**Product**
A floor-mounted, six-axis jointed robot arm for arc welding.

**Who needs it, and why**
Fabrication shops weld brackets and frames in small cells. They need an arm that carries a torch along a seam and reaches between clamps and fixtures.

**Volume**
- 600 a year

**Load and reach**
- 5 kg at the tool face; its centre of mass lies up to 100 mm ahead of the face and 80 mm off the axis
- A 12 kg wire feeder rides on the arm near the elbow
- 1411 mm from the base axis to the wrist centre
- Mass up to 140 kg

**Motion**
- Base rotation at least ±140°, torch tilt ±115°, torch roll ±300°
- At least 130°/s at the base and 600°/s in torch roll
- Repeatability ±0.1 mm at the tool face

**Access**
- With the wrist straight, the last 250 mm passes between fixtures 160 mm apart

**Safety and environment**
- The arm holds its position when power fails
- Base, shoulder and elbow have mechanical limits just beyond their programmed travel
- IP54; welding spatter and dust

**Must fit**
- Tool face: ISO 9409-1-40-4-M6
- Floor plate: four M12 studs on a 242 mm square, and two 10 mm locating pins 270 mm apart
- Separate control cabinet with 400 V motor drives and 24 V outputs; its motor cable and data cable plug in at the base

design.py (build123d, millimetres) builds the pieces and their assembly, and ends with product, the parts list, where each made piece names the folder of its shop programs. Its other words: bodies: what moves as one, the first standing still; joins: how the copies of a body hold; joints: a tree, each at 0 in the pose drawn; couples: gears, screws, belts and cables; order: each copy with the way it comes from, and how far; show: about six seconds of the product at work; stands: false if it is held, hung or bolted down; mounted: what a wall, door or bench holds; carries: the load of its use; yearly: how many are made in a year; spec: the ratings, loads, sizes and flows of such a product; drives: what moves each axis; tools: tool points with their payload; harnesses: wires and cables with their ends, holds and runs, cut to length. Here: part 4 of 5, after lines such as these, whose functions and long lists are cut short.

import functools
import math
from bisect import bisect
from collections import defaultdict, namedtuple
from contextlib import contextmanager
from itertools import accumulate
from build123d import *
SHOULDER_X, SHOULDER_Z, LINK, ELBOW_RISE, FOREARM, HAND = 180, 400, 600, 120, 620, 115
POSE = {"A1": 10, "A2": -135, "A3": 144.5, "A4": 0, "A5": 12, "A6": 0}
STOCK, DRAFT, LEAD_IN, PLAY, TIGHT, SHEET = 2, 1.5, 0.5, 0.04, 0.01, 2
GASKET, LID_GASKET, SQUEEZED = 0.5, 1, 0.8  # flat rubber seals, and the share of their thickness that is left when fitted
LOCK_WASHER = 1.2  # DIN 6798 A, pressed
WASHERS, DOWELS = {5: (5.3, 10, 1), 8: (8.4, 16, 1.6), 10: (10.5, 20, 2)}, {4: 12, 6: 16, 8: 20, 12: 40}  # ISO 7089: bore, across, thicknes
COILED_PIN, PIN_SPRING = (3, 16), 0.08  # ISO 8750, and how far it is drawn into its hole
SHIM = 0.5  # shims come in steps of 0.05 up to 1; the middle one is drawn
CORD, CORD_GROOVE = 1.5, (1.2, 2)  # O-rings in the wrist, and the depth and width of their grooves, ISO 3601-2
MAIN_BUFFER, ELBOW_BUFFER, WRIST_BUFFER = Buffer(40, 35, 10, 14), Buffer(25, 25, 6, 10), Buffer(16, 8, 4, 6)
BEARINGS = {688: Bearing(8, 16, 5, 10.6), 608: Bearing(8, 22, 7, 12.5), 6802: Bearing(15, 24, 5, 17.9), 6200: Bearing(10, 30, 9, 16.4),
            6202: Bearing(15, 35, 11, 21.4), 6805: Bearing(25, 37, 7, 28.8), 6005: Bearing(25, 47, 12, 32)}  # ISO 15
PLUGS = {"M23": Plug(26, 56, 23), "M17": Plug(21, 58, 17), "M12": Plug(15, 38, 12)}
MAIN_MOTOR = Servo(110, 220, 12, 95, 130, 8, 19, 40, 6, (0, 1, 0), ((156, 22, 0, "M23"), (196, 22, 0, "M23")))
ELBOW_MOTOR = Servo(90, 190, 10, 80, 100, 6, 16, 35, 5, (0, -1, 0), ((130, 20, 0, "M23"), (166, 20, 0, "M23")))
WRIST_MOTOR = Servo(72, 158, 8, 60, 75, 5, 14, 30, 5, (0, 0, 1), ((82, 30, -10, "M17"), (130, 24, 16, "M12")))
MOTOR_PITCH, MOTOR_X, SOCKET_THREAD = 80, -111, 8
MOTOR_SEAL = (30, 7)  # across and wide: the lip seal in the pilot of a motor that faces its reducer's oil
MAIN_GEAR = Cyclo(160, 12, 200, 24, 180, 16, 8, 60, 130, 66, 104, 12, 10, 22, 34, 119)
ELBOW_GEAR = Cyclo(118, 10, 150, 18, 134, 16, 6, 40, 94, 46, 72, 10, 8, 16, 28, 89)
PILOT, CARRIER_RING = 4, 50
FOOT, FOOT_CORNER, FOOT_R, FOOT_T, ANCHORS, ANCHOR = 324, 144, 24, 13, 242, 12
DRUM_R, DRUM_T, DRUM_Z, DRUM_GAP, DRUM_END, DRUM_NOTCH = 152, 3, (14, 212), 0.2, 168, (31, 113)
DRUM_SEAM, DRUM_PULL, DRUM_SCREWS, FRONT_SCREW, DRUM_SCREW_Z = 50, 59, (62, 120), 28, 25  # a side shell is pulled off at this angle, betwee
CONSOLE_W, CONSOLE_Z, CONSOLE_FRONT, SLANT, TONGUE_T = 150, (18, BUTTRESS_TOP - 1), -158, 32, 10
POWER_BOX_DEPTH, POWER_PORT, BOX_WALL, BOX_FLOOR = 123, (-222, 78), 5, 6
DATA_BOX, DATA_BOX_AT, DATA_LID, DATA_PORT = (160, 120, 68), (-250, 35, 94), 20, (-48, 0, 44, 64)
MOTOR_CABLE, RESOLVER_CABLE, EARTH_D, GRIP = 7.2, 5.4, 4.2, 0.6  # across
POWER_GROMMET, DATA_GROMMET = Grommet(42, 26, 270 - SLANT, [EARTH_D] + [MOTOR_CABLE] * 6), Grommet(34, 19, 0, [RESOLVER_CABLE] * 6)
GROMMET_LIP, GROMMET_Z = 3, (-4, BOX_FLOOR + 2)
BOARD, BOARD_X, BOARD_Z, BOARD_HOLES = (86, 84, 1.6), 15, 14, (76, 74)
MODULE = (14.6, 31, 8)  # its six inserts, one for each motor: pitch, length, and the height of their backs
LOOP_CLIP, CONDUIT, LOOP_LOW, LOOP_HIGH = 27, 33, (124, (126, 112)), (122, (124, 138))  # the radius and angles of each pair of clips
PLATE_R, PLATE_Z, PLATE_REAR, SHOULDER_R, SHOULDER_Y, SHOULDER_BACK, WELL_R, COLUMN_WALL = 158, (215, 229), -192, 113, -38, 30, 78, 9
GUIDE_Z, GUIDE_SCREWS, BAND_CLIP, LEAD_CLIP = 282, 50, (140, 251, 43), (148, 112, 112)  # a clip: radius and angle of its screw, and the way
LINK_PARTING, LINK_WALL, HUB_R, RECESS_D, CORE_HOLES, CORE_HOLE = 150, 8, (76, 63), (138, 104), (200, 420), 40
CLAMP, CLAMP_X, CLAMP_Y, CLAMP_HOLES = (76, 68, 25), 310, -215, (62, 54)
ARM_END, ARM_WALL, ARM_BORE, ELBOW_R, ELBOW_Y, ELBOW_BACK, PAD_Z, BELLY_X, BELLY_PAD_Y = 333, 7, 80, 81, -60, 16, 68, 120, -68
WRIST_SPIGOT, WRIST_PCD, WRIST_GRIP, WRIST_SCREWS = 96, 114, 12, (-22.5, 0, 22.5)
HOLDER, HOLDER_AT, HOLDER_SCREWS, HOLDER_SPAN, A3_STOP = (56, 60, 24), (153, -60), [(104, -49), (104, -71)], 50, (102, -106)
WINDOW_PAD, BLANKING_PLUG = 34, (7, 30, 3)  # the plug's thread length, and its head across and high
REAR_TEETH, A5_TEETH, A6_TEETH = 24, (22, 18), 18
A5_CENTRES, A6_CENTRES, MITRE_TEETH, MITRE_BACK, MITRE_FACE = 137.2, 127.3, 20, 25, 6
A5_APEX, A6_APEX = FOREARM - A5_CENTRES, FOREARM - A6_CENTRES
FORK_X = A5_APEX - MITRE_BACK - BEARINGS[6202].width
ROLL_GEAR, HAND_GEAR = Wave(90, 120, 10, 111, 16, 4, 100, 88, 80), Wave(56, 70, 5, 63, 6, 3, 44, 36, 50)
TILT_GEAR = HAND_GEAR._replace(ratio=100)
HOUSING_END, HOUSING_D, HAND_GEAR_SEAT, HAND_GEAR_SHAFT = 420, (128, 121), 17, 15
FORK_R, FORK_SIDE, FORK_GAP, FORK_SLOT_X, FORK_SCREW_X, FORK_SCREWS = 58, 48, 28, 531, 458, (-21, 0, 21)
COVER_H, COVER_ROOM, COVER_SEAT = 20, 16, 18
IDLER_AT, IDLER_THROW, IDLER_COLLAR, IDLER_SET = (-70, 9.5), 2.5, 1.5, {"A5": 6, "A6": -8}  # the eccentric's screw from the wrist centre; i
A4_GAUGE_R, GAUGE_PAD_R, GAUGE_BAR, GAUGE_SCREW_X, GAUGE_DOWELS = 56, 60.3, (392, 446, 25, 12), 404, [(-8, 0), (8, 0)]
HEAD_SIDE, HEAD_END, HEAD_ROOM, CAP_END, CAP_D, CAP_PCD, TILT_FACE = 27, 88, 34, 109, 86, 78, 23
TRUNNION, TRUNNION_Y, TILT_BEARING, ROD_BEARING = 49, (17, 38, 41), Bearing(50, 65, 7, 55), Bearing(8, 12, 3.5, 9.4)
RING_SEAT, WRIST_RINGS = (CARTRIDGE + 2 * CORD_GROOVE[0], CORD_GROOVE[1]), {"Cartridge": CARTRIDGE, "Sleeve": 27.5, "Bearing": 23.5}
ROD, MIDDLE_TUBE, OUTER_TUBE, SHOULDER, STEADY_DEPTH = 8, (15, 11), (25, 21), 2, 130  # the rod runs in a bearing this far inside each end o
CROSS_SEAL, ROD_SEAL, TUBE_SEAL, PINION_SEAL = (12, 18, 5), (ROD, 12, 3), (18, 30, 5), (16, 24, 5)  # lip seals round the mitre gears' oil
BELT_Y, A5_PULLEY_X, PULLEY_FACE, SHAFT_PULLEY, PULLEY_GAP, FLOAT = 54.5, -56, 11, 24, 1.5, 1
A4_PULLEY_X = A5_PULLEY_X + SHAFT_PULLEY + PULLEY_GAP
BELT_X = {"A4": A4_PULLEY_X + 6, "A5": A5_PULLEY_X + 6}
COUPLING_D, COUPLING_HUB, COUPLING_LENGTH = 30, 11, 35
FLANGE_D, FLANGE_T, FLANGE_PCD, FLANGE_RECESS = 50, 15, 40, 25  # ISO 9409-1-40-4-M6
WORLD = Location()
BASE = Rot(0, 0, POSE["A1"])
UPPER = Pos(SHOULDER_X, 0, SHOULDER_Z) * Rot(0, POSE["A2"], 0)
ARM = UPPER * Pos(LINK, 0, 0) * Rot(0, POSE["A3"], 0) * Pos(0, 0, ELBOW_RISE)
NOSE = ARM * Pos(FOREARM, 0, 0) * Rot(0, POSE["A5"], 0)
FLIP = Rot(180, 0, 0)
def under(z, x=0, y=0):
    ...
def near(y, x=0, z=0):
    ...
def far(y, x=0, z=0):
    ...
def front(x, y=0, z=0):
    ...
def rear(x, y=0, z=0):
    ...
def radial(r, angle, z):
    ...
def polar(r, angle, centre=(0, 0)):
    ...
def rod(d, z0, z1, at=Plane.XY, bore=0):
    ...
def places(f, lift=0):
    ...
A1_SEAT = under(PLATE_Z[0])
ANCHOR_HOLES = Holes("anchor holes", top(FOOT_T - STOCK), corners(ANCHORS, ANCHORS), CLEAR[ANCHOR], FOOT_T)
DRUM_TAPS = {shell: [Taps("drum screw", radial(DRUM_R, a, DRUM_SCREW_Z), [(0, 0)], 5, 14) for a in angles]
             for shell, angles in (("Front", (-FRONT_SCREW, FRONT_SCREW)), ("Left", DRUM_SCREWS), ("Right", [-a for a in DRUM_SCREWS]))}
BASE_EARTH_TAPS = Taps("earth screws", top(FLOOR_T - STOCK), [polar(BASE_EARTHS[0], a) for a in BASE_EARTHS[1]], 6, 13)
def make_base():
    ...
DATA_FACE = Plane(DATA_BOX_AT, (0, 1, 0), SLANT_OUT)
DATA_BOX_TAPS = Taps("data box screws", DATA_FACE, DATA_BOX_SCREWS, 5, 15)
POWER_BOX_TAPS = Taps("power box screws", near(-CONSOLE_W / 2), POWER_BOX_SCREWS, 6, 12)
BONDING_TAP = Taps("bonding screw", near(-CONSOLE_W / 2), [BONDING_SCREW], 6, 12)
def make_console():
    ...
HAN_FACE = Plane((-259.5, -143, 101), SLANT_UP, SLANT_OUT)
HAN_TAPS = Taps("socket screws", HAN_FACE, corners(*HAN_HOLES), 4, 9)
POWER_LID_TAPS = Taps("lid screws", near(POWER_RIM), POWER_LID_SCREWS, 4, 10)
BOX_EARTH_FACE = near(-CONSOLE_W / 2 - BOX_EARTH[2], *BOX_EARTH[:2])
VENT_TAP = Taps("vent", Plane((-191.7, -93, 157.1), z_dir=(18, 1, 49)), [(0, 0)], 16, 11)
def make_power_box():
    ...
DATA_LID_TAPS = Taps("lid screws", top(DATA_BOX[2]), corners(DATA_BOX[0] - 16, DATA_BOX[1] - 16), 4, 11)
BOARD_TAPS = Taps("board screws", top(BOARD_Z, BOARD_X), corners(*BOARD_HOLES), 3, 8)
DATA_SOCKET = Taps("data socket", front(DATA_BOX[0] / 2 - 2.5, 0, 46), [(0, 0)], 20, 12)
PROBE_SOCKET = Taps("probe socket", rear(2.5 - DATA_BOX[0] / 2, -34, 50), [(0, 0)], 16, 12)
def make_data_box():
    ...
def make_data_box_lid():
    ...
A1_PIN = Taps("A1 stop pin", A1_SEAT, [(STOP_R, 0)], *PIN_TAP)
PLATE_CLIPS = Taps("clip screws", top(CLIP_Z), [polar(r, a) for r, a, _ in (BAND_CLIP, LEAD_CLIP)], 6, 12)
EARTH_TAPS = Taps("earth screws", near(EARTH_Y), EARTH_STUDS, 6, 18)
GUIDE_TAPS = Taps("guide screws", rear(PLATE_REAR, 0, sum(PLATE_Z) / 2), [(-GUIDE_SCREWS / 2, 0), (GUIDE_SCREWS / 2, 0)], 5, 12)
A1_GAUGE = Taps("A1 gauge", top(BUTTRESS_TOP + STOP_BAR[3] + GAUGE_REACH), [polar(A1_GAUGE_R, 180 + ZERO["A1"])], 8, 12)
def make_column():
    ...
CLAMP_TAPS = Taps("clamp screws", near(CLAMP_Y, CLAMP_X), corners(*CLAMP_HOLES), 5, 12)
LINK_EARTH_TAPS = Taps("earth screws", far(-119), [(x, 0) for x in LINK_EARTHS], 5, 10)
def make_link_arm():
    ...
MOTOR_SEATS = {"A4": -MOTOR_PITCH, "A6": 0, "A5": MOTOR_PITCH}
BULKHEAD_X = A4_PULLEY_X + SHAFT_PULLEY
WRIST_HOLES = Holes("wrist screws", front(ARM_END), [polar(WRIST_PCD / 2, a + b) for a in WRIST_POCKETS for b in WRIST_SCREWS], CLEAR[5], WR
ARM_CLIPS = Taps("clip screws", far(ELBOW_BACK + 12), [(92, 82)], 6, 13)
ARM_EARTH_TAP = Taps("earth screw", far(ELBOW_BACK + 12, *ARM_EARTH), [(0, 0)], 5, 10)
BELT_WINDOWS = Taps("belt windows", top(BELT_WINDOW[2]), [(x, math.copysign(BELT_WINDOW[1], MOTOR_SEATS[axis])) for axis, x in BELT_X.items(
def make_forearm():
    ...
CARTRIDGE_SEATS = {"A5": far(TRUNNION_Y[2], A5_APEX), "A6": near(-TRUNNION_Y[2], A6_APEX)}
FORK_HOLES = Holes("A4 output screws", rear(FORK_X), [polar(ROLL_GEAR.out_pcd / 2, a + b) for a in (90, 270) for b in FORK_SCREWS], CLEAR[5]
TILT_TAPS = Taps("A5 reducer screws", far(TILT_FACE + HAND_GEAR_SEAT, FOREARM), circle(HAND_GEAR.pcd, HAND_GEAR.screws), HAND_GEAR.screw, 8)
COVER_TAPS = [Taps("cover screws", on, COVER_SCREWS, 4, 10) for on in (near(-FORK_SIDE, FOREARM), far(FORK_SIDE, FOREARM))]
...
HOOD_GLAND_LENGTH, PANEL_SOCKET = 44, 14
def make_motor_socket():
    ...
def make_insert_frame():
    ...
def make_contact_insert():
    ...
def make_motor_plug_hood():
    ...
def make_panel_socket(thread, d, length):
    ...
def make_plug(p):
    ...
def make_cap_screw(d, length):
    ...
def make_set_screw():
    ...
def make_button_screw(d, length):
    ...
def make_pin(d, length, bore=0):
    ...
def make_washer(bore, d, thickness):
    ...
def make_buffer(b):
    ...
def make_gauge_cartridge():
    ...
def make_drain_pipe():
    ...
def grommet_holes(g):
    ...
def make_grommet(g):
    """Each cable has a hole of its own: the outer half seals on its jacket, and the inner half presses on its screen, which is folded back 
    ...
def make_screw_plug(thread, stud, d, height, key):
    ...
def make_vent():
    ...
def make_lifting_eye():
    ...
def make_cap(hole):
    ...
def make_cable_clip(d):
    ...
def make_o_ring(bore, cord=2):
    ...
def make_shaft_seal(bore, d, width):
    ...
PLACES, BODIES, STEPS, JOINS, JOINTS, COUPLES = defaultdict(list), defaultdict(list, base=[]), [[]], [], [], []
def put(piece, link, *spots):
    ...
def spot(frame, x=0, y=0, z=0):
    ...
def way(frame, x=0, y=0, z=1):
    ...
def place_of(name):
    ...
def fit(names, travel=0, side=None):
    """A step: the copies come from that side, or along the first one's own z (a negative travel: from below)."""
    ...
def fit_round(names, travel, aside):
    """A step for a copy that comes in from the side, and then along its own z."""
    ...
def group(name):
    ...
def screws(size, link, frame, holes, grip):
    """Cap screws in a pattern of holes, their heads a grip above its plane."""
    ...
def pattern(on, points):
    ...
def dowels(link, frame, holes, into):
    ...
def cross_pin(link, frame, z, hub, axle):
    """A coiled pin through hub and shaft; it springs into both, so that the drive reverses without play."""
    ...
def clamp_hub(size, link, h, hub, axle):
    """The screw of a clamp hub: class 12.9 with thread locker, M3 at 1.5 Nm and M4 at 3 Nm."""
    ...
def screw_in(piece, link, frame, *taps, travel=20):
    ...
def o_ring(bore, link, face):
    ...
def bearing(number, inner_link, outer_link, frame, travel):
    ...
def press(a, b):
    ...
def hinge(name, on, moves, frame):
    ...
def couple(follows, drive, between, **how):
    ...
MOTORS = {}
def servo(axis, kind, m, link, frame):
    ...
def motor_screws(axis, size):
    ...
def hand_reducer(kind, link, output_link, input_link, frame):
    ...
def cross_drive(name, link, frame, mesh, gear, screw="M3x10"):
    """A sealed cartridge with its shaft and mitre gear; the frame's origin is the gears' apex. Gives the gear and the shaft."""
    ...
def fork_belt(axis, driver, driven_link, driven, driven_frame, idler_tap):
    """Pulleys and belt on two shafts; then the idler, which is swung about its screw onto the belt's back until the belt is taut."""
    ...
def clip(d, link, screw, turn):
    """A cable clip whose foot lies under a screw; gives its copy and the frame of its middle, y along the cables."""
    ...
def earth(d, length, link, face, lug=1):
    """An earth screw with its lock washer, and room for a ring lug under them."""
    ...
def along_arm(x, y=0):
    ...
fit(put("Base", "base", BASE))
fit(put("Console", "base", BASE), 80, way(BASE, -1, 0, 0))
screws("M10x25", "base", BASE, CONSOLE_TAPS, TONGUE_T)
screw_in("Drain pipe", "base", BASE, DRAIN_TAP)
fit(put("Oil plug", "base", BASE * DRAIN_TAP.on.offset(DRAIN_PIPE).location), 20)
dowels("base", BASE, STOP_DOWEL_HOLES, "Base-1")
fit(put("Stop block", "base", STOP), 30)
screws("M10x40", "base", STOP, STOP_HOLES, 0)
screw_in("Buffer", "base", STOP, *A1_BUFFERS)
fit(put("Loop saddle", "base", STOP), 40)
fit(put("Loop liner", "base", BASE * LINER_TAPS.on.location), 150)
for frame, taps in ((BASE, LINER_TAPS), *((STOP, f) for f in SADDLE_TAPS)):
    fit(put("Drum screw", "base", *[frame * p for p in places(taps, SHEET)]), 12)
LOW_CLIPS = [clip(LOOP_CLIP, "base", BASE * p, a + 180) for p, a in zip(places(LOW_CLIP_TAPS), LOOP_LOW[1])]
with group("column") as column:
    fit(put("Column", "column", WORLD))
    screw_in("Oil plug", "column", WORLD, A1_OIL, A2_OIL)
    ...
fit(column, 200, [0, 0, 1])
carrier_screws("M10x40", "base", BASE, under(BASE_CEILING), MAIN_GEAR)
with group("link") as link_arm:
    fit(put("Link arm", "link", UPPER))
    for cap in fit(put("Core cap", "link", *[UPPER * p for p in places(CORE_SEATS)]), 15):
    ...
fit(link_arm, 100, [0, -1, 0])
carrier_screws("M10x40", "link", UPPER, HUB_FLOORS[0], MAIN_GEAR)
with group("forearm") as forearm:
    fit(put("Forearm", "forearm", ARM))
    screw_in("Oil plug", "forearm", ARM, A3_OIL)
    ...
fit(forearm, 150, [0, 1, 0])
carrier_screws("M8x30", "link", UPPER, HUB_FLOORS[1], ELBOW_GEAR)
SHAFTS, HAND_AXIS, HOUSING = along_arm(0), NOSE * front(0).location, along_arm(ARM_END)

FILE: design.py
with group("wrist") as wrist:
    ROLL = along_arm(HOUSING_END)
    fit(put("Roll reducer case", "forearm", ROLL) + put("Roll reducer flexspline", "fork", ROLL) + put("Roll reducer wave generator", "A4 tube", ROLL * FLIP))
    press(*fit(put("Tube seal", "fork", along_arm(FORK_X - 1) * FLIP), -15), "Roll reducer flexspline-1")
    o_ring(CARRIER_RING, "fork", along_arm(FORK_X))
    with group("A4 tube") as outer_tube:  # the bare tube stands on the press's anvil while its bearing goes on
        fit(put("A4 tube", "A4 tube", SHAFTS))
        press(bearing(6005, "A4 tube", "forearm", along_arm(BULKHEAD_X), -35)[0], "A4 tube-1")  # the outer ring floats in the forearm
    fit(outer_tube, 30, way(SHAFTS, z=-1))
    clamp_hub("M4x16", "A4 tube", WAVE_HUB, "Roll reducer wave generator-1", "A4 tube-1")
    fit(put("Wrist housing", "forearm", HOUSING), -470)
    screws("M4x20", "forearm", HOUSING, ROLL_TAPS, ROLL_GEAR.flange)
    with group("fork") as fork:
        fit(put("Fork", "fork", ARM))
        screw_in("Oil plug", "fork", ARM, *FORK_OIL)
        screw_in("Wrist buffer", "fork", ARM, *A5_BUFFERS)
        fit(put("Rod shim", "fork", along_arm(ROD_END)), -90)
        with group("A6 rod") as inner_rod:
            fit(put("A6 rod", "A6 rod", SHAFTS))
            A6_ROD_GEAR, = fit(put("A6 mitre gear", "A6 rod", along_arm(A6_APEX)), -600)
            cross_pin("A6 rod", along_arm(A6_APEX), MITRE_PIN, A6_ROD_GEAR, "A6 rod-1")
            inner, outer = bearing(688, "A6 rod", "fork", along_arm(A6_APEX + MITRE_BACK), 10)
            press(inner, "A6 rod-1"), JOINS.append([outer, "Fork-1", "glue"])
        fit(inner_rod, 90, way(SHAFTS, z=-1))
        with group("A5 tube") as middle_tube:
            fit(put("A5 tube", "A5 tube", SHAFTS))
            for x, sign in ((STEADIES[0] - ROD_BEARING.width - 1, -1), (STEADIES[1] + 1, 1)):
                JOINS.append([bearing("MR128", "A6 rod", "A5 tube", along_arm(x), sign * (STEADY_DEPTH + 5))[1], "A5 tube-1", "glue"])
            press(*fit(put("Rod seal", "A5 tube", along_arm(A5_TUBE.end - 1) * FLIP), -10), "A5 tube-1")
            inner, outer = bearing(6202, "A5 tube", "fork", along_arm(FORK_X), 30)
            press(inner, "A5 tube-1"), press(outer, "Fork-1")
            fit(put("Tube shim", "A5 tube", along_arm(A5_APEX - MITRE_BACK)), 20)
            clamp_hub("M3x12", "A5 tube", GEAR_HUB, *fit(put("A5 tube mitre gear", "A5 tube", ARM * rear(A5_APEX).location), -20), "A5 tube-1")
        fit(middle_tube, 560, way(SHAFTS, z=-1))
    fit(fork, 540, way(SHAFTS))
    screws("M5x20", "fork", ARM, pattern(front(FORK_SCREW_X), FORK_HOLES.at), 0)
    GAUGE_HOLDER = ARM * under(-GAUGE_PAD_R).location
    dowels("forearm", HOUSING, GAUGE_PAD_DOWELS, "Wrist housing-1")
    fit(put("Gauge holder", "forearm", GAUGE_HOLDER), 20)
    screws("M5x20", "forearm", HOUSING, GAUGE_PAD_TAP, GAUGE_BAR[3])
    screw_in("Gauge cartridge", "forearm", GAUGE_HOLDER, A4_GAUGE)
    with group("head") as head:
        fit(put("Head", "head", NOSE))
        screw_in("Oil plug", "head", NOSE, *HEAD_OIL)
    fit(head, 120, way(HAND_AXIS))
    screw_in("Gauge cartridge", "fork", ARM, A5_GAUGE)
    TILT = ARM * far(TILT_FACE, FOREARM).location
    A5_REDUCER = fit(hand_reducer("Tilt", "fork", "head", "A5 wave", TILT), 40)
    PLACES["Tilt reducer flexspline"][0] = NOSE * far(TILT_FACE).location
    screws("M3x10", "fork", ARM, TILT_TAPS, HAND_GEAR.flange)
    screws("M4x10", "head", NOSE, pattern(near(TILT_FACE), OUTPUT_SCREWS), 4)
    HEAD_SIDE_FRAME = NOSE * near(0).location
    with group("trunnion") as trunnion:  # it slides into head and fork, and the cartridge's screws hold it
        fit(put("Trunnion", "head", HEAD_SIDE_FRAME))
        inner, outer = bearing(6810, "head", "fork", HEAD_SIDE_FRAME * Pos(0, 0, TRUNNION_Y[1] - TILT_BEARING.width), -25)
        press(inner, "Trunnion-1"), JOINS.append([outer, "Fork-1", "glue"])  # medium-strength retaining compound
    fit(trunnion, 40, way(HEAD_SIDE_FRAME))
    fit(put("Pinion shim", "head", HAND_AXIS * Pos(0, 0, MITRE_BACK - SHIM)), 70)
    with group("A6 drive") as last_drive:
        fit(put("Pinion shaft", "A6 pinion", HAND_AXIS))
        with group("pinion sleeve") as sleeve:
            fit(put("Pinion sleeve", "head", HAND_AXIS))
            press(*fit(put("Pinion seal", "head", HAND_AXIS * Pos(0, 0, PINION_SEAL_X)), -12), "Pinion sleeve-1")
            fit(put("Sleeve O-ring", "head", HAND_AXIS * Pos(0, 0, PINION_SLEEVE.groove.z)), -16)
        fit(sleeve, 75, way(HAND_AXIS, z=-1))
        press(bearing(6200, "A6 pinion", "head", HAND_AXIS * Pos(0, 0, MITRE_BACK), -30)[0], "Pinion shaft-1")
        A6_PINION_GEAR, = fit(put("A6 mitre gear", "A6 pinion", HAND_AXIS), -20)
        cross_pin("A6 pinion", HAND_AXIS, MITRE_PIN, A6_PINION_GEAR, "Pinion shaft-1")
        fit(put("Pinion shim", "head", HAND_AXIS * Pos(0, 0, SLEEVE_END)), 10)  # this one takes out the end float
        A6_REDUCER = fit(hand_reducer("Hand", "head", "flange", "A6 pinion", NOSE * rear(A6_FACE).location), -20)
        clamp_hub("M3x10", "A6 pinion", PINION_HUB, "Pinion shaft-1", A6_REDUCER[2])
    fit(last_drive, 90, way(HAND_AXIS))
    screws("M3x10", "head", NOSE, A6_TAPS, HAND_GEAR.flange)
    CAP = HAND_AXIS * Pos(0, 0, HEAD_END)
    fit(put("Head cap", "head", CAP), 30)
    screws("M3x16", "head", NOSE, CAP_TAPS, CAP_GRIP)
    press(*fit(put("Shaft seal", "head", HAND_AXIS * Pos(0, 0, CAP_END - SHAFT_SEAL[2])), 15), "Head cap-1")
    FLANGE = HAND_AXIS * Pos(0, 0, HAND - FLANGE_T) * Rot(0, 0, 90)
    fit(put("Tool flange", "flange", FLANGE), 20)
    screws("M4x12", "flange", FLANGE, FLANGE_SCREWS, 0)
    screw_in("Gauge cartridge", "head", CAP, A6_GAUGE)
    A6_HEAD_GEAR, A6_HEAD_SHAFT = cross_drive("A6 head shaft", "head", HEAD_SIDE_FRAME, 180, "A6 mitre gear", "M3x35")
    A6_FORK_GEAR, A6_FORK_SHAFT = cross_drive("A6 fork shaft", "fork", ARM * near(0, A6_APEX).location, 0, "A6 mitre gear")
    A5_FORK_GEAR, A5_FORK_SHAFT = cross_drive("A5 fork shaft", "fork", ARM * far(0, A5_APEX).location, 90, "A5 mitre gear")
    A6_IDLER = fork_belt("A6", A6_FORK_SHAFT, "A6 head shaft", A6_HEAD_SHAFT, place_of(A6_HEAD_SHAFT), IDLER_TAPS[0])
    A5_IDLER = fork_belt("A5", A5_FORK_SHAFT, "A5 wave", A5_REDUCER[2], ARM * far(0, FOREARM).location, IDLER_TAPS[1])
    for taps in COVER_TAPS:
        fit(put("Cover gasket", "fork", ARM * taps.on.location), 30)
        fit(put("Wrist cover", "fork", ARM * taps.on.offset(SQUEEZED * GASKET).location), 30)
        screws("M4x25", "fork", ARM, taps, SQUEEZED * GASKET + COVER_SEAT)
    with group("A4 pulley") as wheel:
        fit(put("A4 tube pulley", "A4 tube", along_arm(A4_PULLEY_X)))
        fit(put("Bearing O-ring", "A4 tube", along_arm(A4_PULLEY_X + A4_TUBE_PULLEY.turning.groove.z)), -8)
    fit(wheel, 70, way(SHAFTS, z=-1))
    clamp_hub("M4x16", "A4 tube", A4_TUBE_PULLEY.hub, "A4 tube pulley-1", "A4 tube-1")
    press(bearing(6802, "A5 tube", "A4 tube", along_arm(FLOATING_X), -50)[0], "A5 tube-1")
    clamp_hub("M4x16", "A5 tube", A5_TUBE_PULLEY.hub, *fit(put("A5 tube pulley", "A5 tube", along_arm(A5_PULLEY_X)), -60), "A5 tube-1")
    press(bearing(688, "A6 rod", "A5 tube", along_arm(A5_PULLEY_X), -45)[1], "A5 tube pulley-1")  # the rod floats in this bearing
    JOINS.append([*fit(put("Coupling rod hub", "A6 rod", along_arm(COUPLING_X + COUPLING_LENGTH) * Rot(0, 180, 0)), 20), "A6 rod-1", "clamp"])
fit(wrist, 450, way(SHAFTS))
for y, z in WRIST_HOLES.at:
    fit_round(put("Wrist screw", "forearm", ARM * rear(ARM_END - WRIST_GRIP, y, z).location), 27, [60 * v for v in way(ARM, 0, y, z)])

# -- Wrist motors. Each belt is folded in through the motors' openings and led onto its pulleys through its window;
# its motor then slides outward in the slots of its flange until the belt, pressed through the window, is taut.
for axis in ("A4", "A5", "A6"):
    seat = along_arm(MOTOR_X, MOTOR_SEATS[axis])
    if axis in BELT_X:
        fit(put("Rear belt", "forearm", along_arm(BELT_X[axis], min(MOTOR_SEATS[axis], 0))))
        STEPS[-1][-1]["in_place"] = "threaded"
    with group(f"{axis} motor") as motor:
        servo(axis, "Wrist", WRIST_MOTOR, "forearm", seat * Rot(0, 0, -90))
        PLACES["Wrist motor rotor"][-1] = seat
        if axis in BELT_X:
            with group(f"{axis} bracket") as unit:
                bracket, = fit(put(f"{axis} motor bracket", "forearm", seat))
                inner, outer = bearing(6805, f"{axis} rotor", "forearm", seat * Pos(0, 0, OUTBOARD[axis]), 12)
                press(outer, bracket), press(inner, *fit(put(f"{axis} motor pulley", f"{axis} rotor", seat), 80))
            fit(unit, 35, way(seat))
            fit(put("Set screw", f"{axis} rotor", seat * radial(WRIST_MOTOR.shaft / 2 + 5, 90, HUB_SCREW).location), 22)  # it takes up the key's play
        else:
            JOINS.append([*fit(put("Coupling motor hub", "A6 rod", along_arm(COUPLING_X)), 20), MOTORS[axis]["by"][1], "clamp"])
            fit(put("Coupling spider", "A6 rod", along_arm(COUPLING_X)), 20)
    fit(motor, 110, way(seat, z=-1))
    motor_screws(axis, "M5x25" if axis in BELT_X else "M5x18")
screw_in("Belt window cap", "forearm", ARM, BELT_WINDOWS)
BODIES["A6 rod"] += BODIES.pop("A6 rotor")  # the coupling makes them turn as one

# -- Boxes, board and sockets
fit(put("Power box", "base", BASE), 60, way(BASE, 0, -1, 0))
screws("M6x16", "base", BASE, POWER_BOX_TAPS, BOX_FLOOR)
screw_in("Vent", "base", BASE, VENT_TAP, travel=10)
POWER_ENTRY = BASE * near(-CONSOLE_W / 2, *POWER_PORT).location
press(*fit(put("Power grommet", "base", POWER_ENTRY), 130), "Power box-1")
SOCKET = BASE * HAN_FACE.location
INSERTS = put("Contact insert", "base", *[SOCKET * Pos((k - 2.5) * MODULE[0], 0, 0) for k in range(6)])
fit(put("Motor socket", "base", SOCKET) + put("Insert frame", "base", SOCKET) + INSERTS, 30)
screws("M4x10", "base", BASE, HAN_TAPS, 4)
DATA = BASE * DATA_FACE.location
fit(put("Data box", "base", DATA), 60)
screws("M5x16", "base", BASE, DATA_BOX_TAPS, BOX_FLOOR)
DATA_ENTRY = DATA * Pos(*DATA_PORT[:2])
press(*fit(put("Data grommet", "base", DATA_ENTRY), 75), "Data box-1")
fit(put("Resolver board", "base", DATA * BOARD_TAPS.on.location), 70)
screws("M3x8", "base", DATA, BOARD_TAPS, BOARD[2])
fit(put("Data socket", "base", DATA * DATA_SOCKET.on.location), 15)
fit_round(put("Probe socket", "base", DATA * PROBE_SOCKET.on.location), 14, [150 * v for v in way(DATA)])

# -- Harness: plugs, clamps and earth screws, then the covers
LINK_CLAMP = UPPER * CLAMP_TAPS.on.location
fit(put("Conduit clamp", "link", LINK_CLAMP), 30)
for axis, m in MOTORS.items():
    aside = [60 * v for v in way(m["frame"], *((0, -1, 0) if axis == "A3" else (1, 0, 0)))]
    m["plugs"] = [fit_round(put(f"Plug {plug}", m["link"], m["frame"] * mouth.location), 12, aside)[0] for mouth, plug in socket_mouths(m["type"])]
BAND = clip(CONDUIT, "column", places(PLATE_CLIPS)[0], BAND_CLIP[2])  # turned outward to ease the conduit at the end of axis 2
A2_LEAD_CLIP = clip(14, "column", places(PLATE_CLIPS)[1], LEAD_CLIP[2])
ARM_CLIP = clip(19, "forearm", ARM * places(ARM_CLIPS)[0], 90)
CLAMP_CAP = LINK_CLAMP * Pos(0, 0, 2 * CLAMP[2]) * FLIP
fit(put("Conduit clamp", "link", CLAMP_CAP), -30)
screws("M5x60", "link", UPPER, CLAMP_TAPS, 2 * CLAMP[2])
fit(put("Holder cap", "forearm", HOLDER_FRAME), 30, way(HOLDER_FRAME, 1, 0, 0))
screws("M4x30", "forearm", HOLDER_FRAME, HOLDER_CAP_SCREWS, 0)
EARTHS = {f"{link} earth {k}": earth(taps.d, 2 * taps.d, link, frame * p)
          for link, frame, taps in (("base", BASE, BASE_EARTH_TAPS), ("column", WORLD, EARTH_TAPS), ("link", UPPER, LINK_EARTH_TAPS), ("forearm", ARM, ARM_EARTH_TAP))
          for k, p in enumerate(places(taps), 1)}
EARTHS |= {"box earth": earth(5, 10, "base", BASE * BOX_EARTH_FACE.location), "clamp": earth(5, 10, "link", CLAMP_CAP * places(CLAMP_EARTH)[0])}
earth(6, 10, "base", BASE * places(BONDING_TAP)[0], lug=0)  # for the bonding conductor to the cabinet
for axis, on in zip(BELT_X, motor_earths(WRIST_MOTOR)):
    earth(5, 10, "forearm", MOTORS[axis]["frame"] * on.location, lug=0)
for (shell, taps), angle in zip(DRUM_TAPS.items(), (DRUM_PULL - 90, DRUM_PULL, -DRUM_PULL)):
    fit(put(f"{shell} drum shell", "base", BASE), 260, way(BASE, *polar(1, angle), 0))
    if shell == "Front":  # it is slid round the rim, and then passes its anchors as the others do
        STEPS[-1][-1]["turn"] = {"at": [0, 0, 0], "axis": [0, 0, 1], "angle": DRUM_PULL - DRUM_SEAM}
    for tap in taps:
        fit(put("Drum screw", "base", BASE * places(tap, DRUM_T)[0]), 12)
screw_in("Stop pin", "column", WORLD, A1_PIN, travel=30)
screw_in("Gauge cartridge", "column", WORLD, A1_GAUGE)
fit(put("Cable guide", "column", Pos(0, 0, GUIDE_Z)), 100, [-1, 0, 0])
screws("M5x10", "column", WORLD, GUIDE_TAPS, SHEET)
for box, frame, taps, size, grip in (("Power", BASE, POWER_LID_TAPS, "M4x10", SHEET), ("Data", DATA, DATA_LID_TAPS, "M4x25", DATA_LID - 3)):
    fit(put(f"{box} lid gasket", "base", frame * taps.on.location), 30)
    fit(put(f"{box} box lid", "base", frame * taps.on.offset(SQUEEZED * LID_GASKET).location), 30)
    screws(size, "base", frame, taps, SQUEEZED * LID_GASKET + grip)
fit(put("Motor plug hood", "base", SOCKET), 40)
DATA_PLUG, = fit(put("Plug M23", "base", DATA * DATA_SOCKET.on.offset(PANEL_SOCKET - SOCKET_THREAD).location), 12)

# -- The robot is lowered onto its foundation's studs, which are drawn from the floor up
ANCHOR_STUDS = fit(put("Anchor stud", "base", *[BASE * p for p in places(ANCHOR_HOLES, 52 - FOOT_T)]), -60)
for piece, lift in (("Anchor washer", 0), ("Anchor nut", 2.5)):
    for p in places(ANCHOR_HOLES, lift):
        fit_round(put(piece, "base", BASE * p), 42, spot(BASE, y=1.5 * p.position.Y))

# ==== Joints and gearing
hinge("A1", "base", "column", A1_SEAT.location)
hinge("A2", "column", "link", UPPER * far(SHOULDER_Y).location)
hinge("A3", "link", "forearm", UPPER * far(ELBOW_Y, LINK).location)
hinge("A4", "forearm", "fork", ROLL)
hinge("A5", "fork", "head", NOSE * far(0).location)
hinge("A6", "head", "flange", FLANGE)
for axis, m in MOTORS.items():
    if axis != "A6":
        hinge(f"{axis} rotor", m["link"], f"{axis} rotor", m["frame"])
for name, on, frame in (("A4 tube", "forearm", ROLL), ("A5 tube", "fork", along_arm(FORK_X)), ("A6 rod", "fork", along_arm(A6_APEX + MITRE_BACK)),
                        ("A5 fork shaft", "fork", ARM * CARTRIDGE_SEATS["A5"].location), ("A6 fork shaft", "fork", ARM * CARTRIDGE_SEATS["A6"].location),
                        ("A5 wave", "fork", TILT), ("A6 head shaft", "head", HEAD_SIDE_FRAME * Pos(0, 0, MITRE_BACK)), ("A6 pinion", "head", HAND_AXIS * Pos(0, 0, MITRE_BACK)),
                        ("A5 idler", "fork", place_of(A5_IDLER)), ("A6 idler", "fork", place_of(A6_IDLER))):
    hinge(name, on, name, frame)
couple("A4 tube", "A4", ["Roll reducer wave generator-1", "Roll reducer flexspline-1"], ratio=-ROLL_GEAR.ratio, unit=True)
couple("A4 rotor", "A4 tube", ["A4 motor pulley-1", "A4 tube pulley-1"], belt="Rear belt-1")
couple("A5 wave", "A5", A5_REDUCER[:0:-1], ratio=-TILT_GEAR.ratio, unit=True)

couple("A5 fork shaft", "A5 wave", ["A5 fork pulley-1", "A5 head pulley-1"], belt="A5 fork belt-1")
couple("A5 tube", "A5 fork shaft", ["A5 tube mitre gear-1", A5_FORK_GEAR], ratio=1)
couple("A5 rotor", "A5 tube", ["A5 motor pulley-1", "A5 tube pulley-1"], belt="Rear belt-2")
couple("A6 pinion", "A6", A6_REDUCER[:0:-1], ratio=-HAND_GEAR.ratio, unit=True)
couple("A6 head shaft", "A6 pinion", [A6_HEAD_GEAR, A6_PINION_GEAR], ratio=-1)
couple("A6 fork shaft", "A6 head shaft", ["A6 fork pulley-1", "A6 head pulley-1"], belt="A6 fork belt-1")
couple("A6 rod", "A6 fork shaft", [A6_ROD_GEAR, A6_FORK_GEAR], ratio=-1)
for axis, idler in (("A5", A5_IDLER), ("A6", A6_IDLER)):
    couple(f"{axis} idler", f"{axis} fork shaft", [idler, f"{axis} fork pulley-1"], belt=f"{axis} fork belt-1", crossed=True)


# ==== Wiring
# Rails, all from the cabinet through the two plugs at the base:
#   motor phases U, V, W: 400 V from six servo amplifiers, through the motor plug; A1, A2 4 A (12 peak), A3 2.2 A (7), A4 to A6 1.4 A (4)
#   brakes: 24 V from the cabinet's brake outputs, 0.7 A each at most, in the motors' cables; without current a brake is shut
#   resolver board: 24 V 0.3 A through the data plug, fused at 1 A; it makes 5 V and 3.3 V, excites the six resolvers, and reads them and the winding sensors
#   the stop buttons are the cabinet's: they open the amplifiers' contactor and the brake outputs
#   earth: from the motor plug's leading contact to the power box and the base, and on from casting to casting, each wire on a screw of its own
#   screens: every motor and resolver cable has one, bonded to its plug's shell and in the conductive grommet of its box; a resolver's drain wire goes on to pin 9
DATA_NETS, PROBE_NETS = ("+24V", "GND", "TX_P", "TX_N", "RX_P", "RX_N"), ("+5V", "GND", "PROBE_A", "PROBE_B")
SIGNAL_COLOURS = ("white", "brown", "green", "yellow", "grey", "pink", "blue", "red", "black")  # DIN 47100; the ninth is the sleeved drain wire of a screen
MOTOR_AMPS, BRAKE_AMPS = {"A1": 4, "A2": 4, "A3": 2.2, "A4": 1.4, "A5": 1.4, "A6": 1.4}, 0.7
EARTH_WIRE, HOSE = "4 mm2 flex green-yellow", "conduit 25"


def resolver_nets(axis):
    return "EXC_P", "EXC_N", f"{axis}_SIN_P", f"{axis}_SIN_N", f"{axis}_COS_P", f"{axis}_COS_N", f"{axis}_TEMP", "GND", "SCREEN"


def plug_end(socket, plug, pins):
    size = plug.split()[1].partition("-")[0]
    return {"on": socket, "drawn": plug, "by": f"{size} {pins}", "at": spot(place_of(plug), z=PLUGS[size].length), "out": way(place_of(plug)), "keyed": "by its insert and the length of its lead"}


def ring_end(on, face, size, out):
    return {"on": on, "by": f"ring M{size}", "at": spot(face), "out": out, "row": way(face)}


def held(name, frame, along=(0, 1, 0)):
    return {"by": name, "at": spot(frame), "along": way(frame, *along)}


def sealed(name, g, frame, hole):
    return held(name, frame * Pos(*grommet_holes(g)[hole], sum(GROMMET_Z) / 2), (0, 0, 1))


def socket_end(frame, **how):
    return {"at": spot(frame, z=MODULE[2]), "out": way(frame, z=-1), "row": way(frame, 0, 1, 0), "fitted_in_place": True, **how}


def branch(frame, at, along):
    return {"at": spot(frame, *at), "along": way(frame, *along)}


def motor_cables(number, axis):
    amps = MOTOR_AMPS[axis]
    size, pair = (0.75, " 0.25 mm2") if amps > 3 else (0.5, "")  # axes 1 and 2 have 4 x 0.75, with a thin brake pair in the gussets
    cores = [(f"{axis}_U", "black", amps), (f"{axis}_V", "brown", amps), ("PE", "green-yellow", 0), (f"{axis}_BRAKE", "red" + pair, BRAKE_AMPS), ("BRAKE_0V", "blue" + pair, BRAKE_AMPS), (f"{axis}_W", "grey", amps)]
    return [{"kind": f"6x{size} screened robot cable", "d": MOTOR_CABLE, "from": f"X{number}", "to": f"{axis} power",
             "cores": [[net, str(pin), str(pin), colour, current] for pin, (net, colour, current) in enumerate(cores, 1)]},
            {"kind": "8x0.14 screened robot cable", "d": RESOLVER_CABLE, "from": f"J{number}", "to": f"{axis} resolver",
             "cores": [[net, str(pin), str(pin), colour, 0.05] for pin, (net, colour) in enumerate(zip(resolver_nets(axis), SIGNAL_COLOURS), 1)]}]


def socket_lead(name, taps, ref, nets, length):
    inside = DATA * taps.on.offset(-8).location
    return {"name": f"{name} lead", "after": "Probe socket-1",
            "ends": {"board": {"board": "Resolver board-1", "ref": ref}, "socket": {"on": f"{name} socket-1", "by": "solder", "at": spot(inside), "out": way(inside, z=-1), "row": way(inside, 1, 0, 0), "pitch": 2.5}},
            "runs": [{"via": ["board", length, "socket"], "cover": "twisted"}],
            "wires": [[net, f"board.{pin}", f"socket.{pin}", f"AWG24 {colour}", 0.3] for pin, (net, colour) in enumerate(zip(nets, SIGNAL_COLOURS), 1)]}


GLAND = SOCKET * HOOD_GLAND.offset(HOOD_GLAND_LENGTH).location
HARNESSES = [
    socket_lead("Data", DATA_SOCKET, "J7", DATA_NETS, 75),
    socket_lead("Probe", PROBE_SOCKET, "J8", PROBE_NETS, 80),
    {"name": "Cable set", "after": MOTORS["A6"]["plugs"][1],
     "ends": {**{f"X{k}": socket_end(place_of(insert), on="Insert frame-1", drawn=insert, by="heavy-duty 6", amps=16, keyed="by a marker sleeve") for k, insert in enumerate(INSERTS, 1)},
              **{name: socket_end(SOCKET * Pos(x, 0, 0), on="Insert frame-1", by="ferrule") for name, x in (("PE1", 50), ("PE2", -50))},
              **{f"J{k}": {"board": "Resolver board-1", "ref": f"J{k}", "keyed": "by the length of its lead and a marker sleeve", "fitted_in_place": True} for k in range(1, 7)},
              **{f"{axis} {job}": plug_end(m["case"], plug, pins) for axis, m in MOTORS.items() for job, plug, pins in zip(("power", "resolver"), m["plugs"], (6, 12 if m["type"] is WRIST_MOTOR else 9))},  # M12: IEC 61076-2-101
              **{name: ring_end(on, face, size, out) for link, on, size, out in (
                  ("box", "Power box-1", 5, way(BASE, -1, 0, 1)), ("base", "Base-1", 6, way(BASE, -1, 2, 0)), ("column", "Column-1", 6, way(WORLD, -1, 0, -1)),
                  ("link", "Link arm-1", 5, way(UPPER)), ("forearm", "Forearm-1", 5, way(ARM, 1, 0, 0))) for name, face in EARTHS.items() if name.startswith(link)}},
     "holds": {**{f"J{k} seal": sealed("Data grommet-1", DATA_GROMMET, DATA_ENTRY, hole) for k, hole in enumerate((2, 3, 4, 1, 0, 5), 1)},
              **{f"{end} seal": sealed("Power grommet-1", POWER_GROMMET, POWER_ENTRY, hole) for hole, end in enumerate(("PE2", "X1", "X3", "X5", "X6", "X4", "X2"))},
              "console": branch(BASE, (-190, 28, 60), (9, 10, -1)),
              **{f"{end} clip {k}": held(*c) for end, clips in (("low", LOW_CLIPS), ("high", HIGH_CLIPS)) for k, c in enumerate(clips, 1)},
               "slot": branch(WORLD, (-132, 20, 222), (-3, -8, 6)),
               "A1 branch": branch(WORLD, (-138, 70, 345), (1, 8, 4)),
               "A2 clip": held(*A2_LEAD_CLIP),
               "guide": branch(WORLD, (-140, -45, 252), (1, -5, 0)),
               "band": held(*BAND),
               "link clamp": held("Conduit clamp-1", LINK_CLAMP * Pos(0, 0, CLAMP[2]), (1, 0, 0)),
               "arm holder": held("Conduit holder-1", HOLDER_FRAME * Pos(0, 0, HOLDER[2] / 2), (0, 0, 1)),
               "A3 branch": branch(ARM, (152, -15, -66), (0, 1, 0)),
               "arm clip": held(*ARM_CLIP),
               "wrist branch": branch(ARM, (-30, 38, -62), (-1, 0, 0))},
     "runs": [*[[f"X{k}", inside, f"X{k} seal", outside, "console"] for k, (inside, outside) in enumerate(((110, 115), (91, 125), (110, 115), (88, 125), (100, 115), (97, 120)), 1)],
              ["PE1", 95, "box earth"], ["PE2", 105, "PE2 seal", 175, spot(BASE, -150, -60, 50), "base earth 1"],
              ["console", 205, spot(BASE, -190, -25, 50), spot(BASE, -140, -44, 50), "base earth 2"],
              *[["link clamp", length, *[spot(UPPER, x, y, z) for x, (y, z) in zip(xs, ((-230, 16), (-200, 56), (-150, 70), (-114, 50)))], f"link earth {k}"]
                for k, length, xs in ((1, 278, (244, 236, 238, 240)), (2, 305, (376, 366, 315, 270)))],
              *[[f"J{k}", inside, spot(DATA, x, y, 66), f"J{k} seal", outside, "console"]
                for k, (inside, x, y, outside) in enumerate(((126, -26, 24, 90), (126, -28, -4, 92), (126, -26, -22, 93), (130, -14, 14, 87), (130, -14, 6, 84), (130, -14, -12, 86)), 1)],
              {"via": ["console", 145, "low clip 1"], "cover": "ties"},
              {"via": ["low clip 1", 30.2, "low clip 2", 730, *[spot(BASE, *polar(124, a), z) for a, z in ((75, 38), (30, 38), (-15, 52), (-38, 119), (-15, 186), (30, 200), (75, 200))], "high clip 1", 29.8, "high clip 2"], "cover": "braid"},
              ["high clip 2", 82, "slot", 77, "guide"],
              {"via": ["slot", 190, [-148, -5, 295], "A1 branch"], "cover": "sleeve"},
              ["A1 branch", 150, [-105, 125, 382], "A1 power"], ["A1 branch", 180, [-105, 132, 402], "A1 resolver"],
              ["slot", 270, [-135, -5, 275], [-128, 45, 290], [-100, 95, 250], "A2 clip"], ["A2 clip", 210, "A2 power"], ["A2 clip", 220, "A2 resolver"],
              ["guide", 150, [-80, -100, 274], "column earth 1"], ["guide", 180, [-60, -115, 268], "column earth 2"],
              {"via": ["guide", 136, "band", 665, [50, -228, 275], [160, -275, 375], [125, -262, 475], "link clamp",
                       535, *[spot(UPPER, *p) for p in ((460, -232, 40), (541, -218, 9), (560, -205, -60), (530, -185, -145))], "arm holder"], "cover": HOSE},
              ["arm holder", 66, "A3 branch", 88, "arm clip", 124, "wrist branch"], ["A3 branch", 85, "forearm earth 1"],
              ["A3 branch", 160, "A3 power"], ["A3 branch", 195, "A3 resolver"],
              ["wrist branch", 205, spot(ARM, -85, 22, -64), spot(ARM, -86, -55, -72), "A4 power"], ["wrist branch", 205, spot(ARM, -90, 15, -58), "A4 resolver"],
              *[["wrist branch", length, f"{axis} {job}"] for axis, lengths in (("A5", (105, 185)), ("A6", (110, 170))) for job, length in zip(("power", "resolver"), lengths)]],
     "wires": [["PE", a, b, EARTH_WIRE] for a, b in (("PE1.1", "box earth.1"), ("PE2.1", "base earth 1.1"), ("base earth 2.1", "column earth 1.1"),
                                                     ("column earth 2.1", "link earth 1.1"), ("link earth 2.1", "forearm earth 1.1"))],
     "cables": [cable for number, axis in enumerate(POSE, 1) for cable in motor_cables(number, axis)]},
    {"name": "Earth lead for the welding gear",
     "ends": {"clamp": ring_end("Conduit clamp-2", EARTHS["clamp"], 5, way(UPPER, -1, 0, 0)),
              "spare": {"by": "open", "body": "link", "at": spot(LINK_CLAMP, -250, -25, 108), "out": way(UPPER, 10, 2, 1)}},
     "runs": [["clamp", 219, "spare"]], "wires": [["PE", "clamp.1", "spare.1", EARTH_WIRE]]},
    {"name": "Motor cable",
     "ends": {"plug": {"on": "Motor socket-1", "drawn": "Motor plug hood-1", "by": "heavy-duty 37", "at": spot(GLAND), "out": way(GLAND), "amps": 16},
              "cabinet": {"by": "open", "at": spot(BASE, -660, -150, 13), "out": way(BASE, 1, 0, 0)}},
     "runs": [["plug", 285, "cabinet"]], "cables": [{"kind": "37x1.5 screened cable", "d": 24, "from": "plug", "to": "cabinet", "amps": 4}]},
    {"name": "Data cable",
     "ends": {"plug": plug_end("Data socket-1", DATA_PLUG, 6), "cabinet": {"by": "open", "at": spot(BASE, -660, 260, 5), "out": way(BASE, 1, 0.4, 0)}},
     "runs": [["plug", 470, "cabinet"]], "cables": [{"kind": "6x0.5 screened cable", "d": 8, "from": "plug", "to": "cabinet", "amps": 0.3}]}]


def copies(name, piece):
    return [place * piece for place in PLACES[name]]


if __name__ == "__main__":
    assembly = Compound(children=[
        *copies("Base", make_base()),  # Base
        *copies("Drain pipe", make_drain_pipe()),  # Drain pipe
        *copies("Oil plug", make_screw_plug(10, 8, 15, 3, 5)),  # Oil plug
        *copies("Console", make_console()),  # Console
        *copies("Screw M10x25", make_cap_screw(10, 25)),  # Screw M10x25
        *copies("Dowel 12", make_pin(12, DOWELS[12])),  # Dowel 12
        *copies("Stop block", make_stop_block()),  # Stop block
        *copies("Screw M10x40", make_cap_screw(10, 40)),  # Screw M10x40
        *copies("Buffer", make_buffer(MAIN_BUFFER)),  # Buffer
        *copies("Loop saddle", make_loop_saddle()),  # Loop saddle
        *copies("Loop liner", make_loop_liner()),  # Loop liner
        *copies("Cable clip 27", make_cable_clip(LOOP_CLIP)),  # Cable clip 27
        *copies("Screw M6x10", make_cap_screw(6, 10)),  # Screw M6x10
        *copies("Column", make_column()),  # Column
        *copies("Main reducer case", make_cyclo_case(MAIN_GEAR)),  # Main reducer case
        *copies("Main reducer carrier", make_cyclo_carrier(MAIN_GEAR, MAIN_MOTOR)),  # Main reducer carrier
        *copies("Main reducer crankshaft", make_cyclo_crank(MAIN_GEAR, MAIN_MOTOR)),  # Main reducer crankshaft
        *copies("Main reducer disc", make_cyclo_disc(MAIN_GEAR, MAIN_MOTOR)),  # Main reducer disc
        *copies("Main reducer bearing", make_cyclo_bearing(MAIN_GEAR)),  # Main reducer bearing
        *copies("Main reducer shaft seal", make_shaft_seal(MAIN_GEAR.carrier, cyclo_inside(MAIN_GEAR)[0], 4)),  # Main reducer shaft seal
        *copies("O-ring 162", make_o_ring(162)),  # O-ring 162
        *copies("O-ring 50", make_o_ring(50)),  # O-ring 50
        *copies("Screw M8x40", make_cap_screw(8, 40)),  # Screw M8x40
        *copies("Main motor case", make_motor_case(MAIN_MOTOR)),  # Main motor case
        *copies("Main motor stator", make_motor_stator(MAIN_MOTOR)),  # Main motor stator
        *copies("Main motor brake", make_motor_brake(MAIN_MOTOR)),  # Main motor brake
        *copies("Main motor resolver", make_motor_resolver(MAIN_MOTOR)),  # Main motor resolver
        *copies("Main motor rotor", make_motor_rotor(MAIN_MOTOR)),  # Main motor rotor
        *copies("Main motor bearing", make_motor_bearing(MAIN_MOTOR)),  # Main motor bearing
        *copies("Main motor shaft seal", make_shaft_seal(MAIN_MOTOR.shaft, *MOTOR_SEAL)),  # Main motor shaft seal
        *copies("O-ring 98", make_o_ring(98)),  # O-ring 98
        *copies("Screw M8x25", make_cap_screw(8, 25)),  # Screw M8x25
        *copies("Stop pin", make_stop_pin()),  # Stop pin
        *copies("Gauge cartridge", make_gauge_cartridge()),  # Gauge cartridge
        *copies("Lifting eye", make_lifting_eye()),  # Lifting eye
        *copies("Dowel 8", make_pin(8, DOWELS[8])),  # Dowel 8
        *copies("Washer M10", make_washer(*WASHERS[10])),  # Washer M10
        *copies("Link arm", make_link_arm()),  # Link arm
        *copies("Core cap", make_cap(CORE_HOLE)),  # Core cap
        *copies("Shoulder buffer", make_buffer(MAIN_BUFFER)),  # Shoulder buffer
        *copies("Elbow buffer", make_buffer(ELBOW_BUFFER)),  # Elbow buffer
        *copies("Forearm", make_forearm()),  # Forearm
        *copies("Elbow reducer case", make_cyclo_case(ELBOW_GEAR)),  # Elbow reducer case
        *copies("Elbow reducer carrier", make_cyclo_carrier(ELBOW_GEAR, ELBOW_MOTOR)),  # Elbow reducer carrier
        *copies("Elbow reducer crankshaft", make_cyclo_crank(ELBOW_GEAR, ELBOW_MOTOR)),  # Elbow reducer crankshaft
        *copies("Elbow reducer disc", make_cyclo_disc(ELBOW_GEAR, ELBOW_MOTOR)),  # Elbow reducer disc
        *copies("Elbow reducer bearing", make_cyclo_bearing(ELBOW_GEAR)),  # Elbow reducer bearing
        *copies("Elbow reducer shaft seal", make_shaft_seal(ELBOW_GEAR.carrier, cyclo_inside(ELBOW_GEAR)[0], 4)),  # Elbow reducer shaft seal
        *copies("O-ring 120", make_o_ring(120)),  # O-ring 120
        *copies("Screw M6x30", make_cap_screw(6, 30)),  # Screw M6x30
        *copies("Elbow motor case", make_motor_case(ELBOW_MOTOR)),  # Elbow motor case
        *copies("Elbow motor stator", make_motor_stator(ELBOW_MOTOR)),  # Elbow motor stator
        *copies("Elbow motor brake", make_motor_brake(ELBOW_MOTOR)),  # Elbow motor brake
        *copies("Elbow motor resolver", make_motor_resolver(ELBOW_MOTOR)),  # Elbow motor resolver
        *copies("Elbow motor rotor", make_motor_rotor(ELBOW_MOTOR)),  # Elbow motor rotor
        *copies("Elbow motor bearing", make_motor_bearing(ELBOW_MOTOR)),  # Elbow motor bearing
        *copies("Elbow motor shaft seal", make_shaft_seal(ELBOW_MOTOR.shaft, *MOTOR_SEAL)),  # Elbow motor shaft seal
        *copies("O-ring 83", make_o_ring(83)),  # O-ring 83
        *copies("Screw M6x20", make_cap_screw(6, 20)),  # Screw M6x20
        *copies("Conduit holder", make_conduit_holder()),  # Conduit holder
        *copies("Screw M6x35", make_cap_screw(6, 35)),  # Screw M6x35
        *copies("Dowel 6", make_pin(6, DOWELS[6])),  # Dowel 6
        *copies("Washer M8", make_washer(*WASHERS[8])),  # Washer M8
        *copies("Screw M8x30", make_cap_screw(8, 30)),  # Screw M8x30
        *copies("Roll reducer case", make_roll_case()),  # Roll reducer case
        *copies("Roll reducer flexspline", make_roll_flexspline()),  # Roll reducer flexspline
        *copies("Roll reducer wave generator", make_roll_wave_generator()),  # Roll reducer wave generator
        *copies("A4 tube", make_a4_tube()),  # A4 tube
        *copies("Tube seal", make_shaft_seal(*TUBE_SEAL)),  # Tube seal
        *copies("Screw M4x16", make_cap_screw(4, 16)),  # Screw M4x16
        *copies("Screw M3x12", make_cap_screw(3, 12)),  # Screw M3x12
        *copies("Rod shim", make_rod_shim()),  # Rod shim
        *copies("Tube shim", shim(TUBE_SHIM)),  # Tube shim
        *copies("Pinion shim", make_pinion_shim()),  # Pinion shim
        *copies("Cartridge shim", make_cartridge_shim()),  # Cartridge shim
        *copies("Pinion seal", make_shaft_seal(*PINION_SEAL)),  # Pinion seal
        *copies("Sleeve O-ring", make_o_ring(WRIST_RINGS["Sleeve"], CORD)),  # Sleeve O-ring
        *copies("Bearing O-ring", make_o_ring(WRIST_RINGS["Bearing"], CORD)),  # Bearing O-ring
        *copies("Wrist housing", make_wrist_housing()),  # Wrist housing
        *copies("Screw M4x20", make_cap_screw(4, 20)),  # Screw M4x20
        *copies("Fork", make_fork()),  # Fork
        *copies("A6 rod", make_a6_rod()),  # A6 rod
        *copies("Wrist buffer", make_buffer(WRIST_BUFFER)),  # Wrist buffer
        *copies("Coiled pin", make_pin(COILED_PIN[0] + PIN_SPRING, COILED_PIN[1], 1.8)),  # Coiled pin
        *copies("Bearing MR128 inner ring", make_inner_ring(ROD_BEARING)),  # Bearing MR128 inner ring
        *copies("Bearing MR128 outer ring", make_outer_ring(ROD_BEARING)),  # Bearing MR128 outer ring
        *copies("Rod seal", make_shaft_seal(*ROD_SEAL)),  # Rod seal
        *copies("A6 mitre gear", make_mitre_gear(1.25, ROD)),  # A6 mitre gear
        *copies("Bearing 688 inner ring", make_inner_ring(BEARINGS[688])),  # Bearing 688 inner ring
        *copies("Bearing 688 outer ring", make_outer_ring(BEARINGS[688])),  # Bearing 688 outer ring
        *copies("A5 tube", make_a5_tube()),  # A5 tube
        *copies("Bearing 6202 inner ring", make_inner_ring(BEARINGS[6202])),  # Bearing 6202 inner ring
        *copies("Bearing 6202 outer ring", make_outer_ring(BEARINGS[6202])),  # Bearing 6202 outer ring
        *copies("A5 tube mitre gear", make_mitre_gear(1.5, MIDDLE_TUBE[0], GEAR_HUB)),  # A5 tube mitre gear
        *copies("Screw M5x20", make_cap_screw(5, 20)),  # Screw M5x20
        *copies("Dowel 4", make_pin(4, DOWELS[4])),  # Dowel 4
        *copies("Gauge holder", make_gauge_holder()),  # Gauge holder
        *copies("Head", make_head()),  # Head
        *copies("Tilt reducer case", make_hand_case()),  # Tilt reducer case
        *copies("Tilt reducer flexspline", make_hand_flexspline()),  # Tilt reducer flexspline
        *copies("Tilt reducer wave generator", make_hand_wave_generator(True)),  # Tilt reducer wave generator
        *copies("Hand reducer case", make_hand_case()),  # Hand reducer case
        *copies("Hand reducer flexspline", make_hand_flexspline()),  # Hand reducer flexspline
        *copies("Hand reducer wave generator", make_hand_wave_generator(False)),  # Hand reducer wave generator
        *copies("Screw M3x10", make_cap_screw(3, 10)),  # Screw M3x10
        *copies("Screw M4x10", make_cap_screw(4, 10)),  # Screw M4x10
        *copies("Bearing 6810 inner ring", make_inner_ring(TILT_BEARING)),  # Bearing 6810 inner ring
        *copies("Bearing 6810 outer ring", make_outer_ring(TILT_BEARING)),  # Bearing 6810 outer ring
        *copies("Trunnion", make_trunnion()),  # Trunnion
        *copies("Pinion shaft", make_pinion_shaft()),  # Pinion shaft
        *copies("Pinion sleeve", make_pinion_sleeve()),  # Pinion sleeve
        *copies("Bearing 6200 inner ring", make_inner_ring(BEARINGS[6200])),  # Bearing 6200 inner ring
        *copies("Bearing 6200 outer ring", make_outer_ring(BEARINGS[6200])),  # Bearing 6200 outer ring
        *copies("Head cap", make_head_cap()),  # Head cap
        *copies("Screw M3x16", make_cap_screw(3, 16)),  # Screw M3x16
        *copies("Shaft seal", make_shaft_seal(*SHAFT_SEAL)),  # Shaft seal
        *copies("Tool flange", make_tool_flange()),  # Tool flange
        *copies("Screw M4x12", make_cap_screw(4, 12)),  # Screw M4x12
        *copies("Bearing cartridge", make_bearing_cartridge()),  # Bearing cartridge
        *copies("Bearing 608 inner ring", make_inner_ring(BEARINGS[608])),  # Bearing 608 inner ring
        *copies("Bearing 608 outer ring", make_outer_ring(BEARINGS[608])),  # Bearing 608 outer ring
        *copies("Bearing spacer", make_bearing_spacer()),  # Bearing spacer
        *copies("Cross shaft seal", make_shaft_seal(*CROSS_SEAL)),  # Cross shaft seal
        *copies("Cartridge O-ring", make_o_ring(WRIST_RINGS["Cartridge"], CORD)),  # Cartridge O-ring
        *copies("Cross shaft", make_cross_shaft()),  # Cross shaft
        *copies("Screw M3x35", make_cap_screw(3, 35)),  # Screw M3x35
        *copies("A5 mitre gear", make_mitre_gear(1.5, ROD)),  # A5 mitre gear
        *copies("A6 fork pulley", make_a6_fork_pulley()),  # A6 fork pulley
        *copies("A6 fork belt", make_belt((A6_TEETH, A6_TEETH), A6_CENTRES, IDLER_SET["A6"])),  # A6 fork belt
        *copies("A6 head pulley", make_a6_head_pulley()),  # A6 head pulley
        *copies("Idler eccentric", make_idler_eccentric()),  # Idler eccentric
        *copies("Bearing 6802 inner ring", make_inner_ring(BEARINGS[6802])),  # Bearing 6802 inner ring
        *copies("Bearing 6802 outer ring", make_outer_ring(BEARINGS[6802])),  # Bearing 6802 outer ring
        *copies("A5 fork pulley", make_a5_fork_pulley()),  # A5 fork pulley
        *copies("A5 fork belt", make_belt(A5_TEETH, A5_CENTRES, IDLER_SET["A5"])),  # A5 fork belt
        *copies("A5 head pulley", make_a5_head_pulley()),  # A5 head pulley
        *copies("Cover gasket", make_cover_gasket()),  # Cover gasket
        *copies("Wrist cover", make_wrist_cover()),  # Wrist cover
        *copies("Screw M4x25", make_cap_screw(4, 25)),  # Screw M4x25
        *copies("Bearing 6005 inner ring", make_inner_ring(BEARINGS[6005])),  # Bearing 6005 inner ring
        *copies("Bearing 6005 outer ring", make_outer_ring(BEARINGS[6005])),  # Bearing 6005 outer ring
        *copies("A4 tube pulley", make_a4_tube_pulley()),  # A4 tube pulley
        *copies("A5 tube pulley", make_a5_tube_pulley()),  # A5 tube pulley
        *copies("Coupling rod hub", make_coupling_hub(ROD)),  # Coupling rod hub
        *copies("Coupling motor hub", make_coupling_hub(WRIST_MOTOR.shaft)),  # Coupling motor hub
        *copies("Coupling spider", make_coupling_spider()),  # Coupling spider
        *copies("Wrist screw", make_cap_screw(5, 25)),  # Wrist screw
        *copies("Rear belt", make_belt((REAR_TEETH, REAR_TEETH), MOTOR_PITCH)),  # Rear belt
        *copies("Wrist motor case", make_motor_case(WRIST_MOTOR)),  # Wrist motor case
        *copies("Wrist motor case screw", make_case_screw()),  # Wrist motor case screw
        *copies("Wrist motor stator", make_motor_stator(WRIST_MOTOR)),  # Wrist motor stator
        *copies("Wrist motor brake", make_motor_brake(WRIST_MOTOR)),  # Wrist motor brake
        *copies("Wrist motor resolver", make_motor_resolver(WRIST_MOTOR)),  # Wrist motor resolver
        *copies("Wrist motor rotor", make_motor_rotor(WRIST_MOTOR)),  # Wrist motor rotor
        *copies("Wrist motor bearing", make_motor_bearing(WRIST_MOTOR)),  # Wrist motor bearing
        *copies("A4 motor pulley", make_a4_motor_pulley()),  # A4 motor pulley
        *copies("A4 motor bracket", make_motor_bracket("A4")),  # A4 motor bracket
        *copies("A5 motor bracket", make_motor_bracket("A5")),  # A5 motor bracket
        *copies("Bearing 6805 inner ring", make_inner_ring(BEARINGS[6805])),  # Bearing 6805 inner ring
        *copies("Bearing 6805 outer ring", make_outer_ring(BEARINGS[6805])),  # Bearing 6805 outer ring
        *copies("Set screw", make_set_screw()),  # Set screw
        *copies("Washer M5", make_washer(*WASHERS[5])),  # Washer M5
        *copies("Screw M5x25", make_cap_screw(5, 25)),  # Screw M5x25
        *copies("Screw M5x18", make_cap_screw(5, 18)),  # Screw M5x18
        *copies("Screw M5x16", make_cap_screw(5, 16)),  # Screw M5x16
        *copies("A5 motor pulley", make_a5_motor_pulley()),  # A5 motor pulley
        *copies("Belt window cap", make_screw_plug(BELT_WINDOWS.d, *BLANKING_PLUG, 8)),  # Belt window cap
        *copies("Power box", make_power_box()),  # Power box
        *copies("Vent", make_vent()),  # Vent
        *copies("Screw M6x16", make_cap_screw(6, 16)),  # Screw M6x16
        *copies("Power grommet", make_grommet(POWER_GROMMET)),  # Power grommet
        *copies("Motor socket", make_motor_socket()),  # Motor socket
        *copies("Insert frame", make_insert_frame()),  # Insert frame
        *copies("Contact insert", make_contact_insert()),  # Contact insert
        *copies("Data box", make_data_box()),  # Data box
        *copies("Data grommet", make_grommet(DATA_GROMMET)),  # Data grommet
        *copies("Resolver board", make_resolver_board()),  # Resolver board
        *copies("Screw M3x8", make_cap_screw(3, 8)),  # Screw M3x8
        *copies("Data socket", make_panel_socket(DATA_SOCKET.d, PLUGS["M23"].thread, PANEL_SOCKET)),  # Data socket
        *copies("Probe socket", make_panel_socket(PROBE_SOCKET.d, 15, 34)),  # Probe socket
        *copies("Conduit clamp", make_conduit_clamp()),  # Conduit clamp
        *copies("Plug M23", make_plug(PLUGS["M23"])),  # Plug M23
        *copies("Plug M17", make_plug(PLUGS["M17"])),  # Plug M17
        *copies("Plug M12", make_plug(PLUGS["M12"])),  # Plug M12
        *copies("Cable clip 33", make_cable_clip(33)),  # Cable clip 33
        *copies("Cable clip 14", make_cable_clip(14)),  # Cable clip 14
        *copies("Cable clip 19", make_cable_clip(19)),  # Cable clip 19
        *copies("Screw M5x60", make_cap_screw(5, 60)),  # Screw M5x60
        *copies("Holder cap", make_holder_cap()),  # Holder cap
        *copies("Screw M4x30", make_cap_screw(4, 30)),  # Screw M4x30
        *copies("Earth lock washer M6", rod(11, 0, LOCK_WASHER, bore=6.4)),  # Earth lock washer M6
        *copies("Screw M6x12", make_cap_screw(6, 12)),  # Screw M6x12
        *copies("Earth lock washer M5", rod(10, 0, LOCK_WASHER, bore=5.3)),  # Earth lock washer M5
        *copies("Screw M5x10", make_cap_screw(5, 10)),  # Screw M5x10
        *copies("Cable guide", make_cable_guide()),  # Cable guide
        *copies("Drum screw", make_button_screw(5, 10)),  # Drum screw
        *copies("Front drum shell", make_front_drum_shell()),  # Front drum shell
        *copies("Left drum shell", make_left_drum_shell()),  # Left drum shell
        *copies("Right drum shell", make_right_drum_shell()),  # Right drum shell
        *copies("Power lid gasket", make_power_lid_gasket()),  # Power lid gasket
        *copies("Power box lid", make_power_box_lid()),  # Power box lid
        *copies("Data lid gasket", make_data_lid_gasket()),  # Data lid gasket

        *copies("Data box lid", make_data_box_lid()),  # Data box lid
        *copies("Motor plug hood", make_motor_plug_hood()),  # Motor plug hood
        *copies("Anchor stud", rod(ANCHOR, -50, 0)),  # Anchor stud
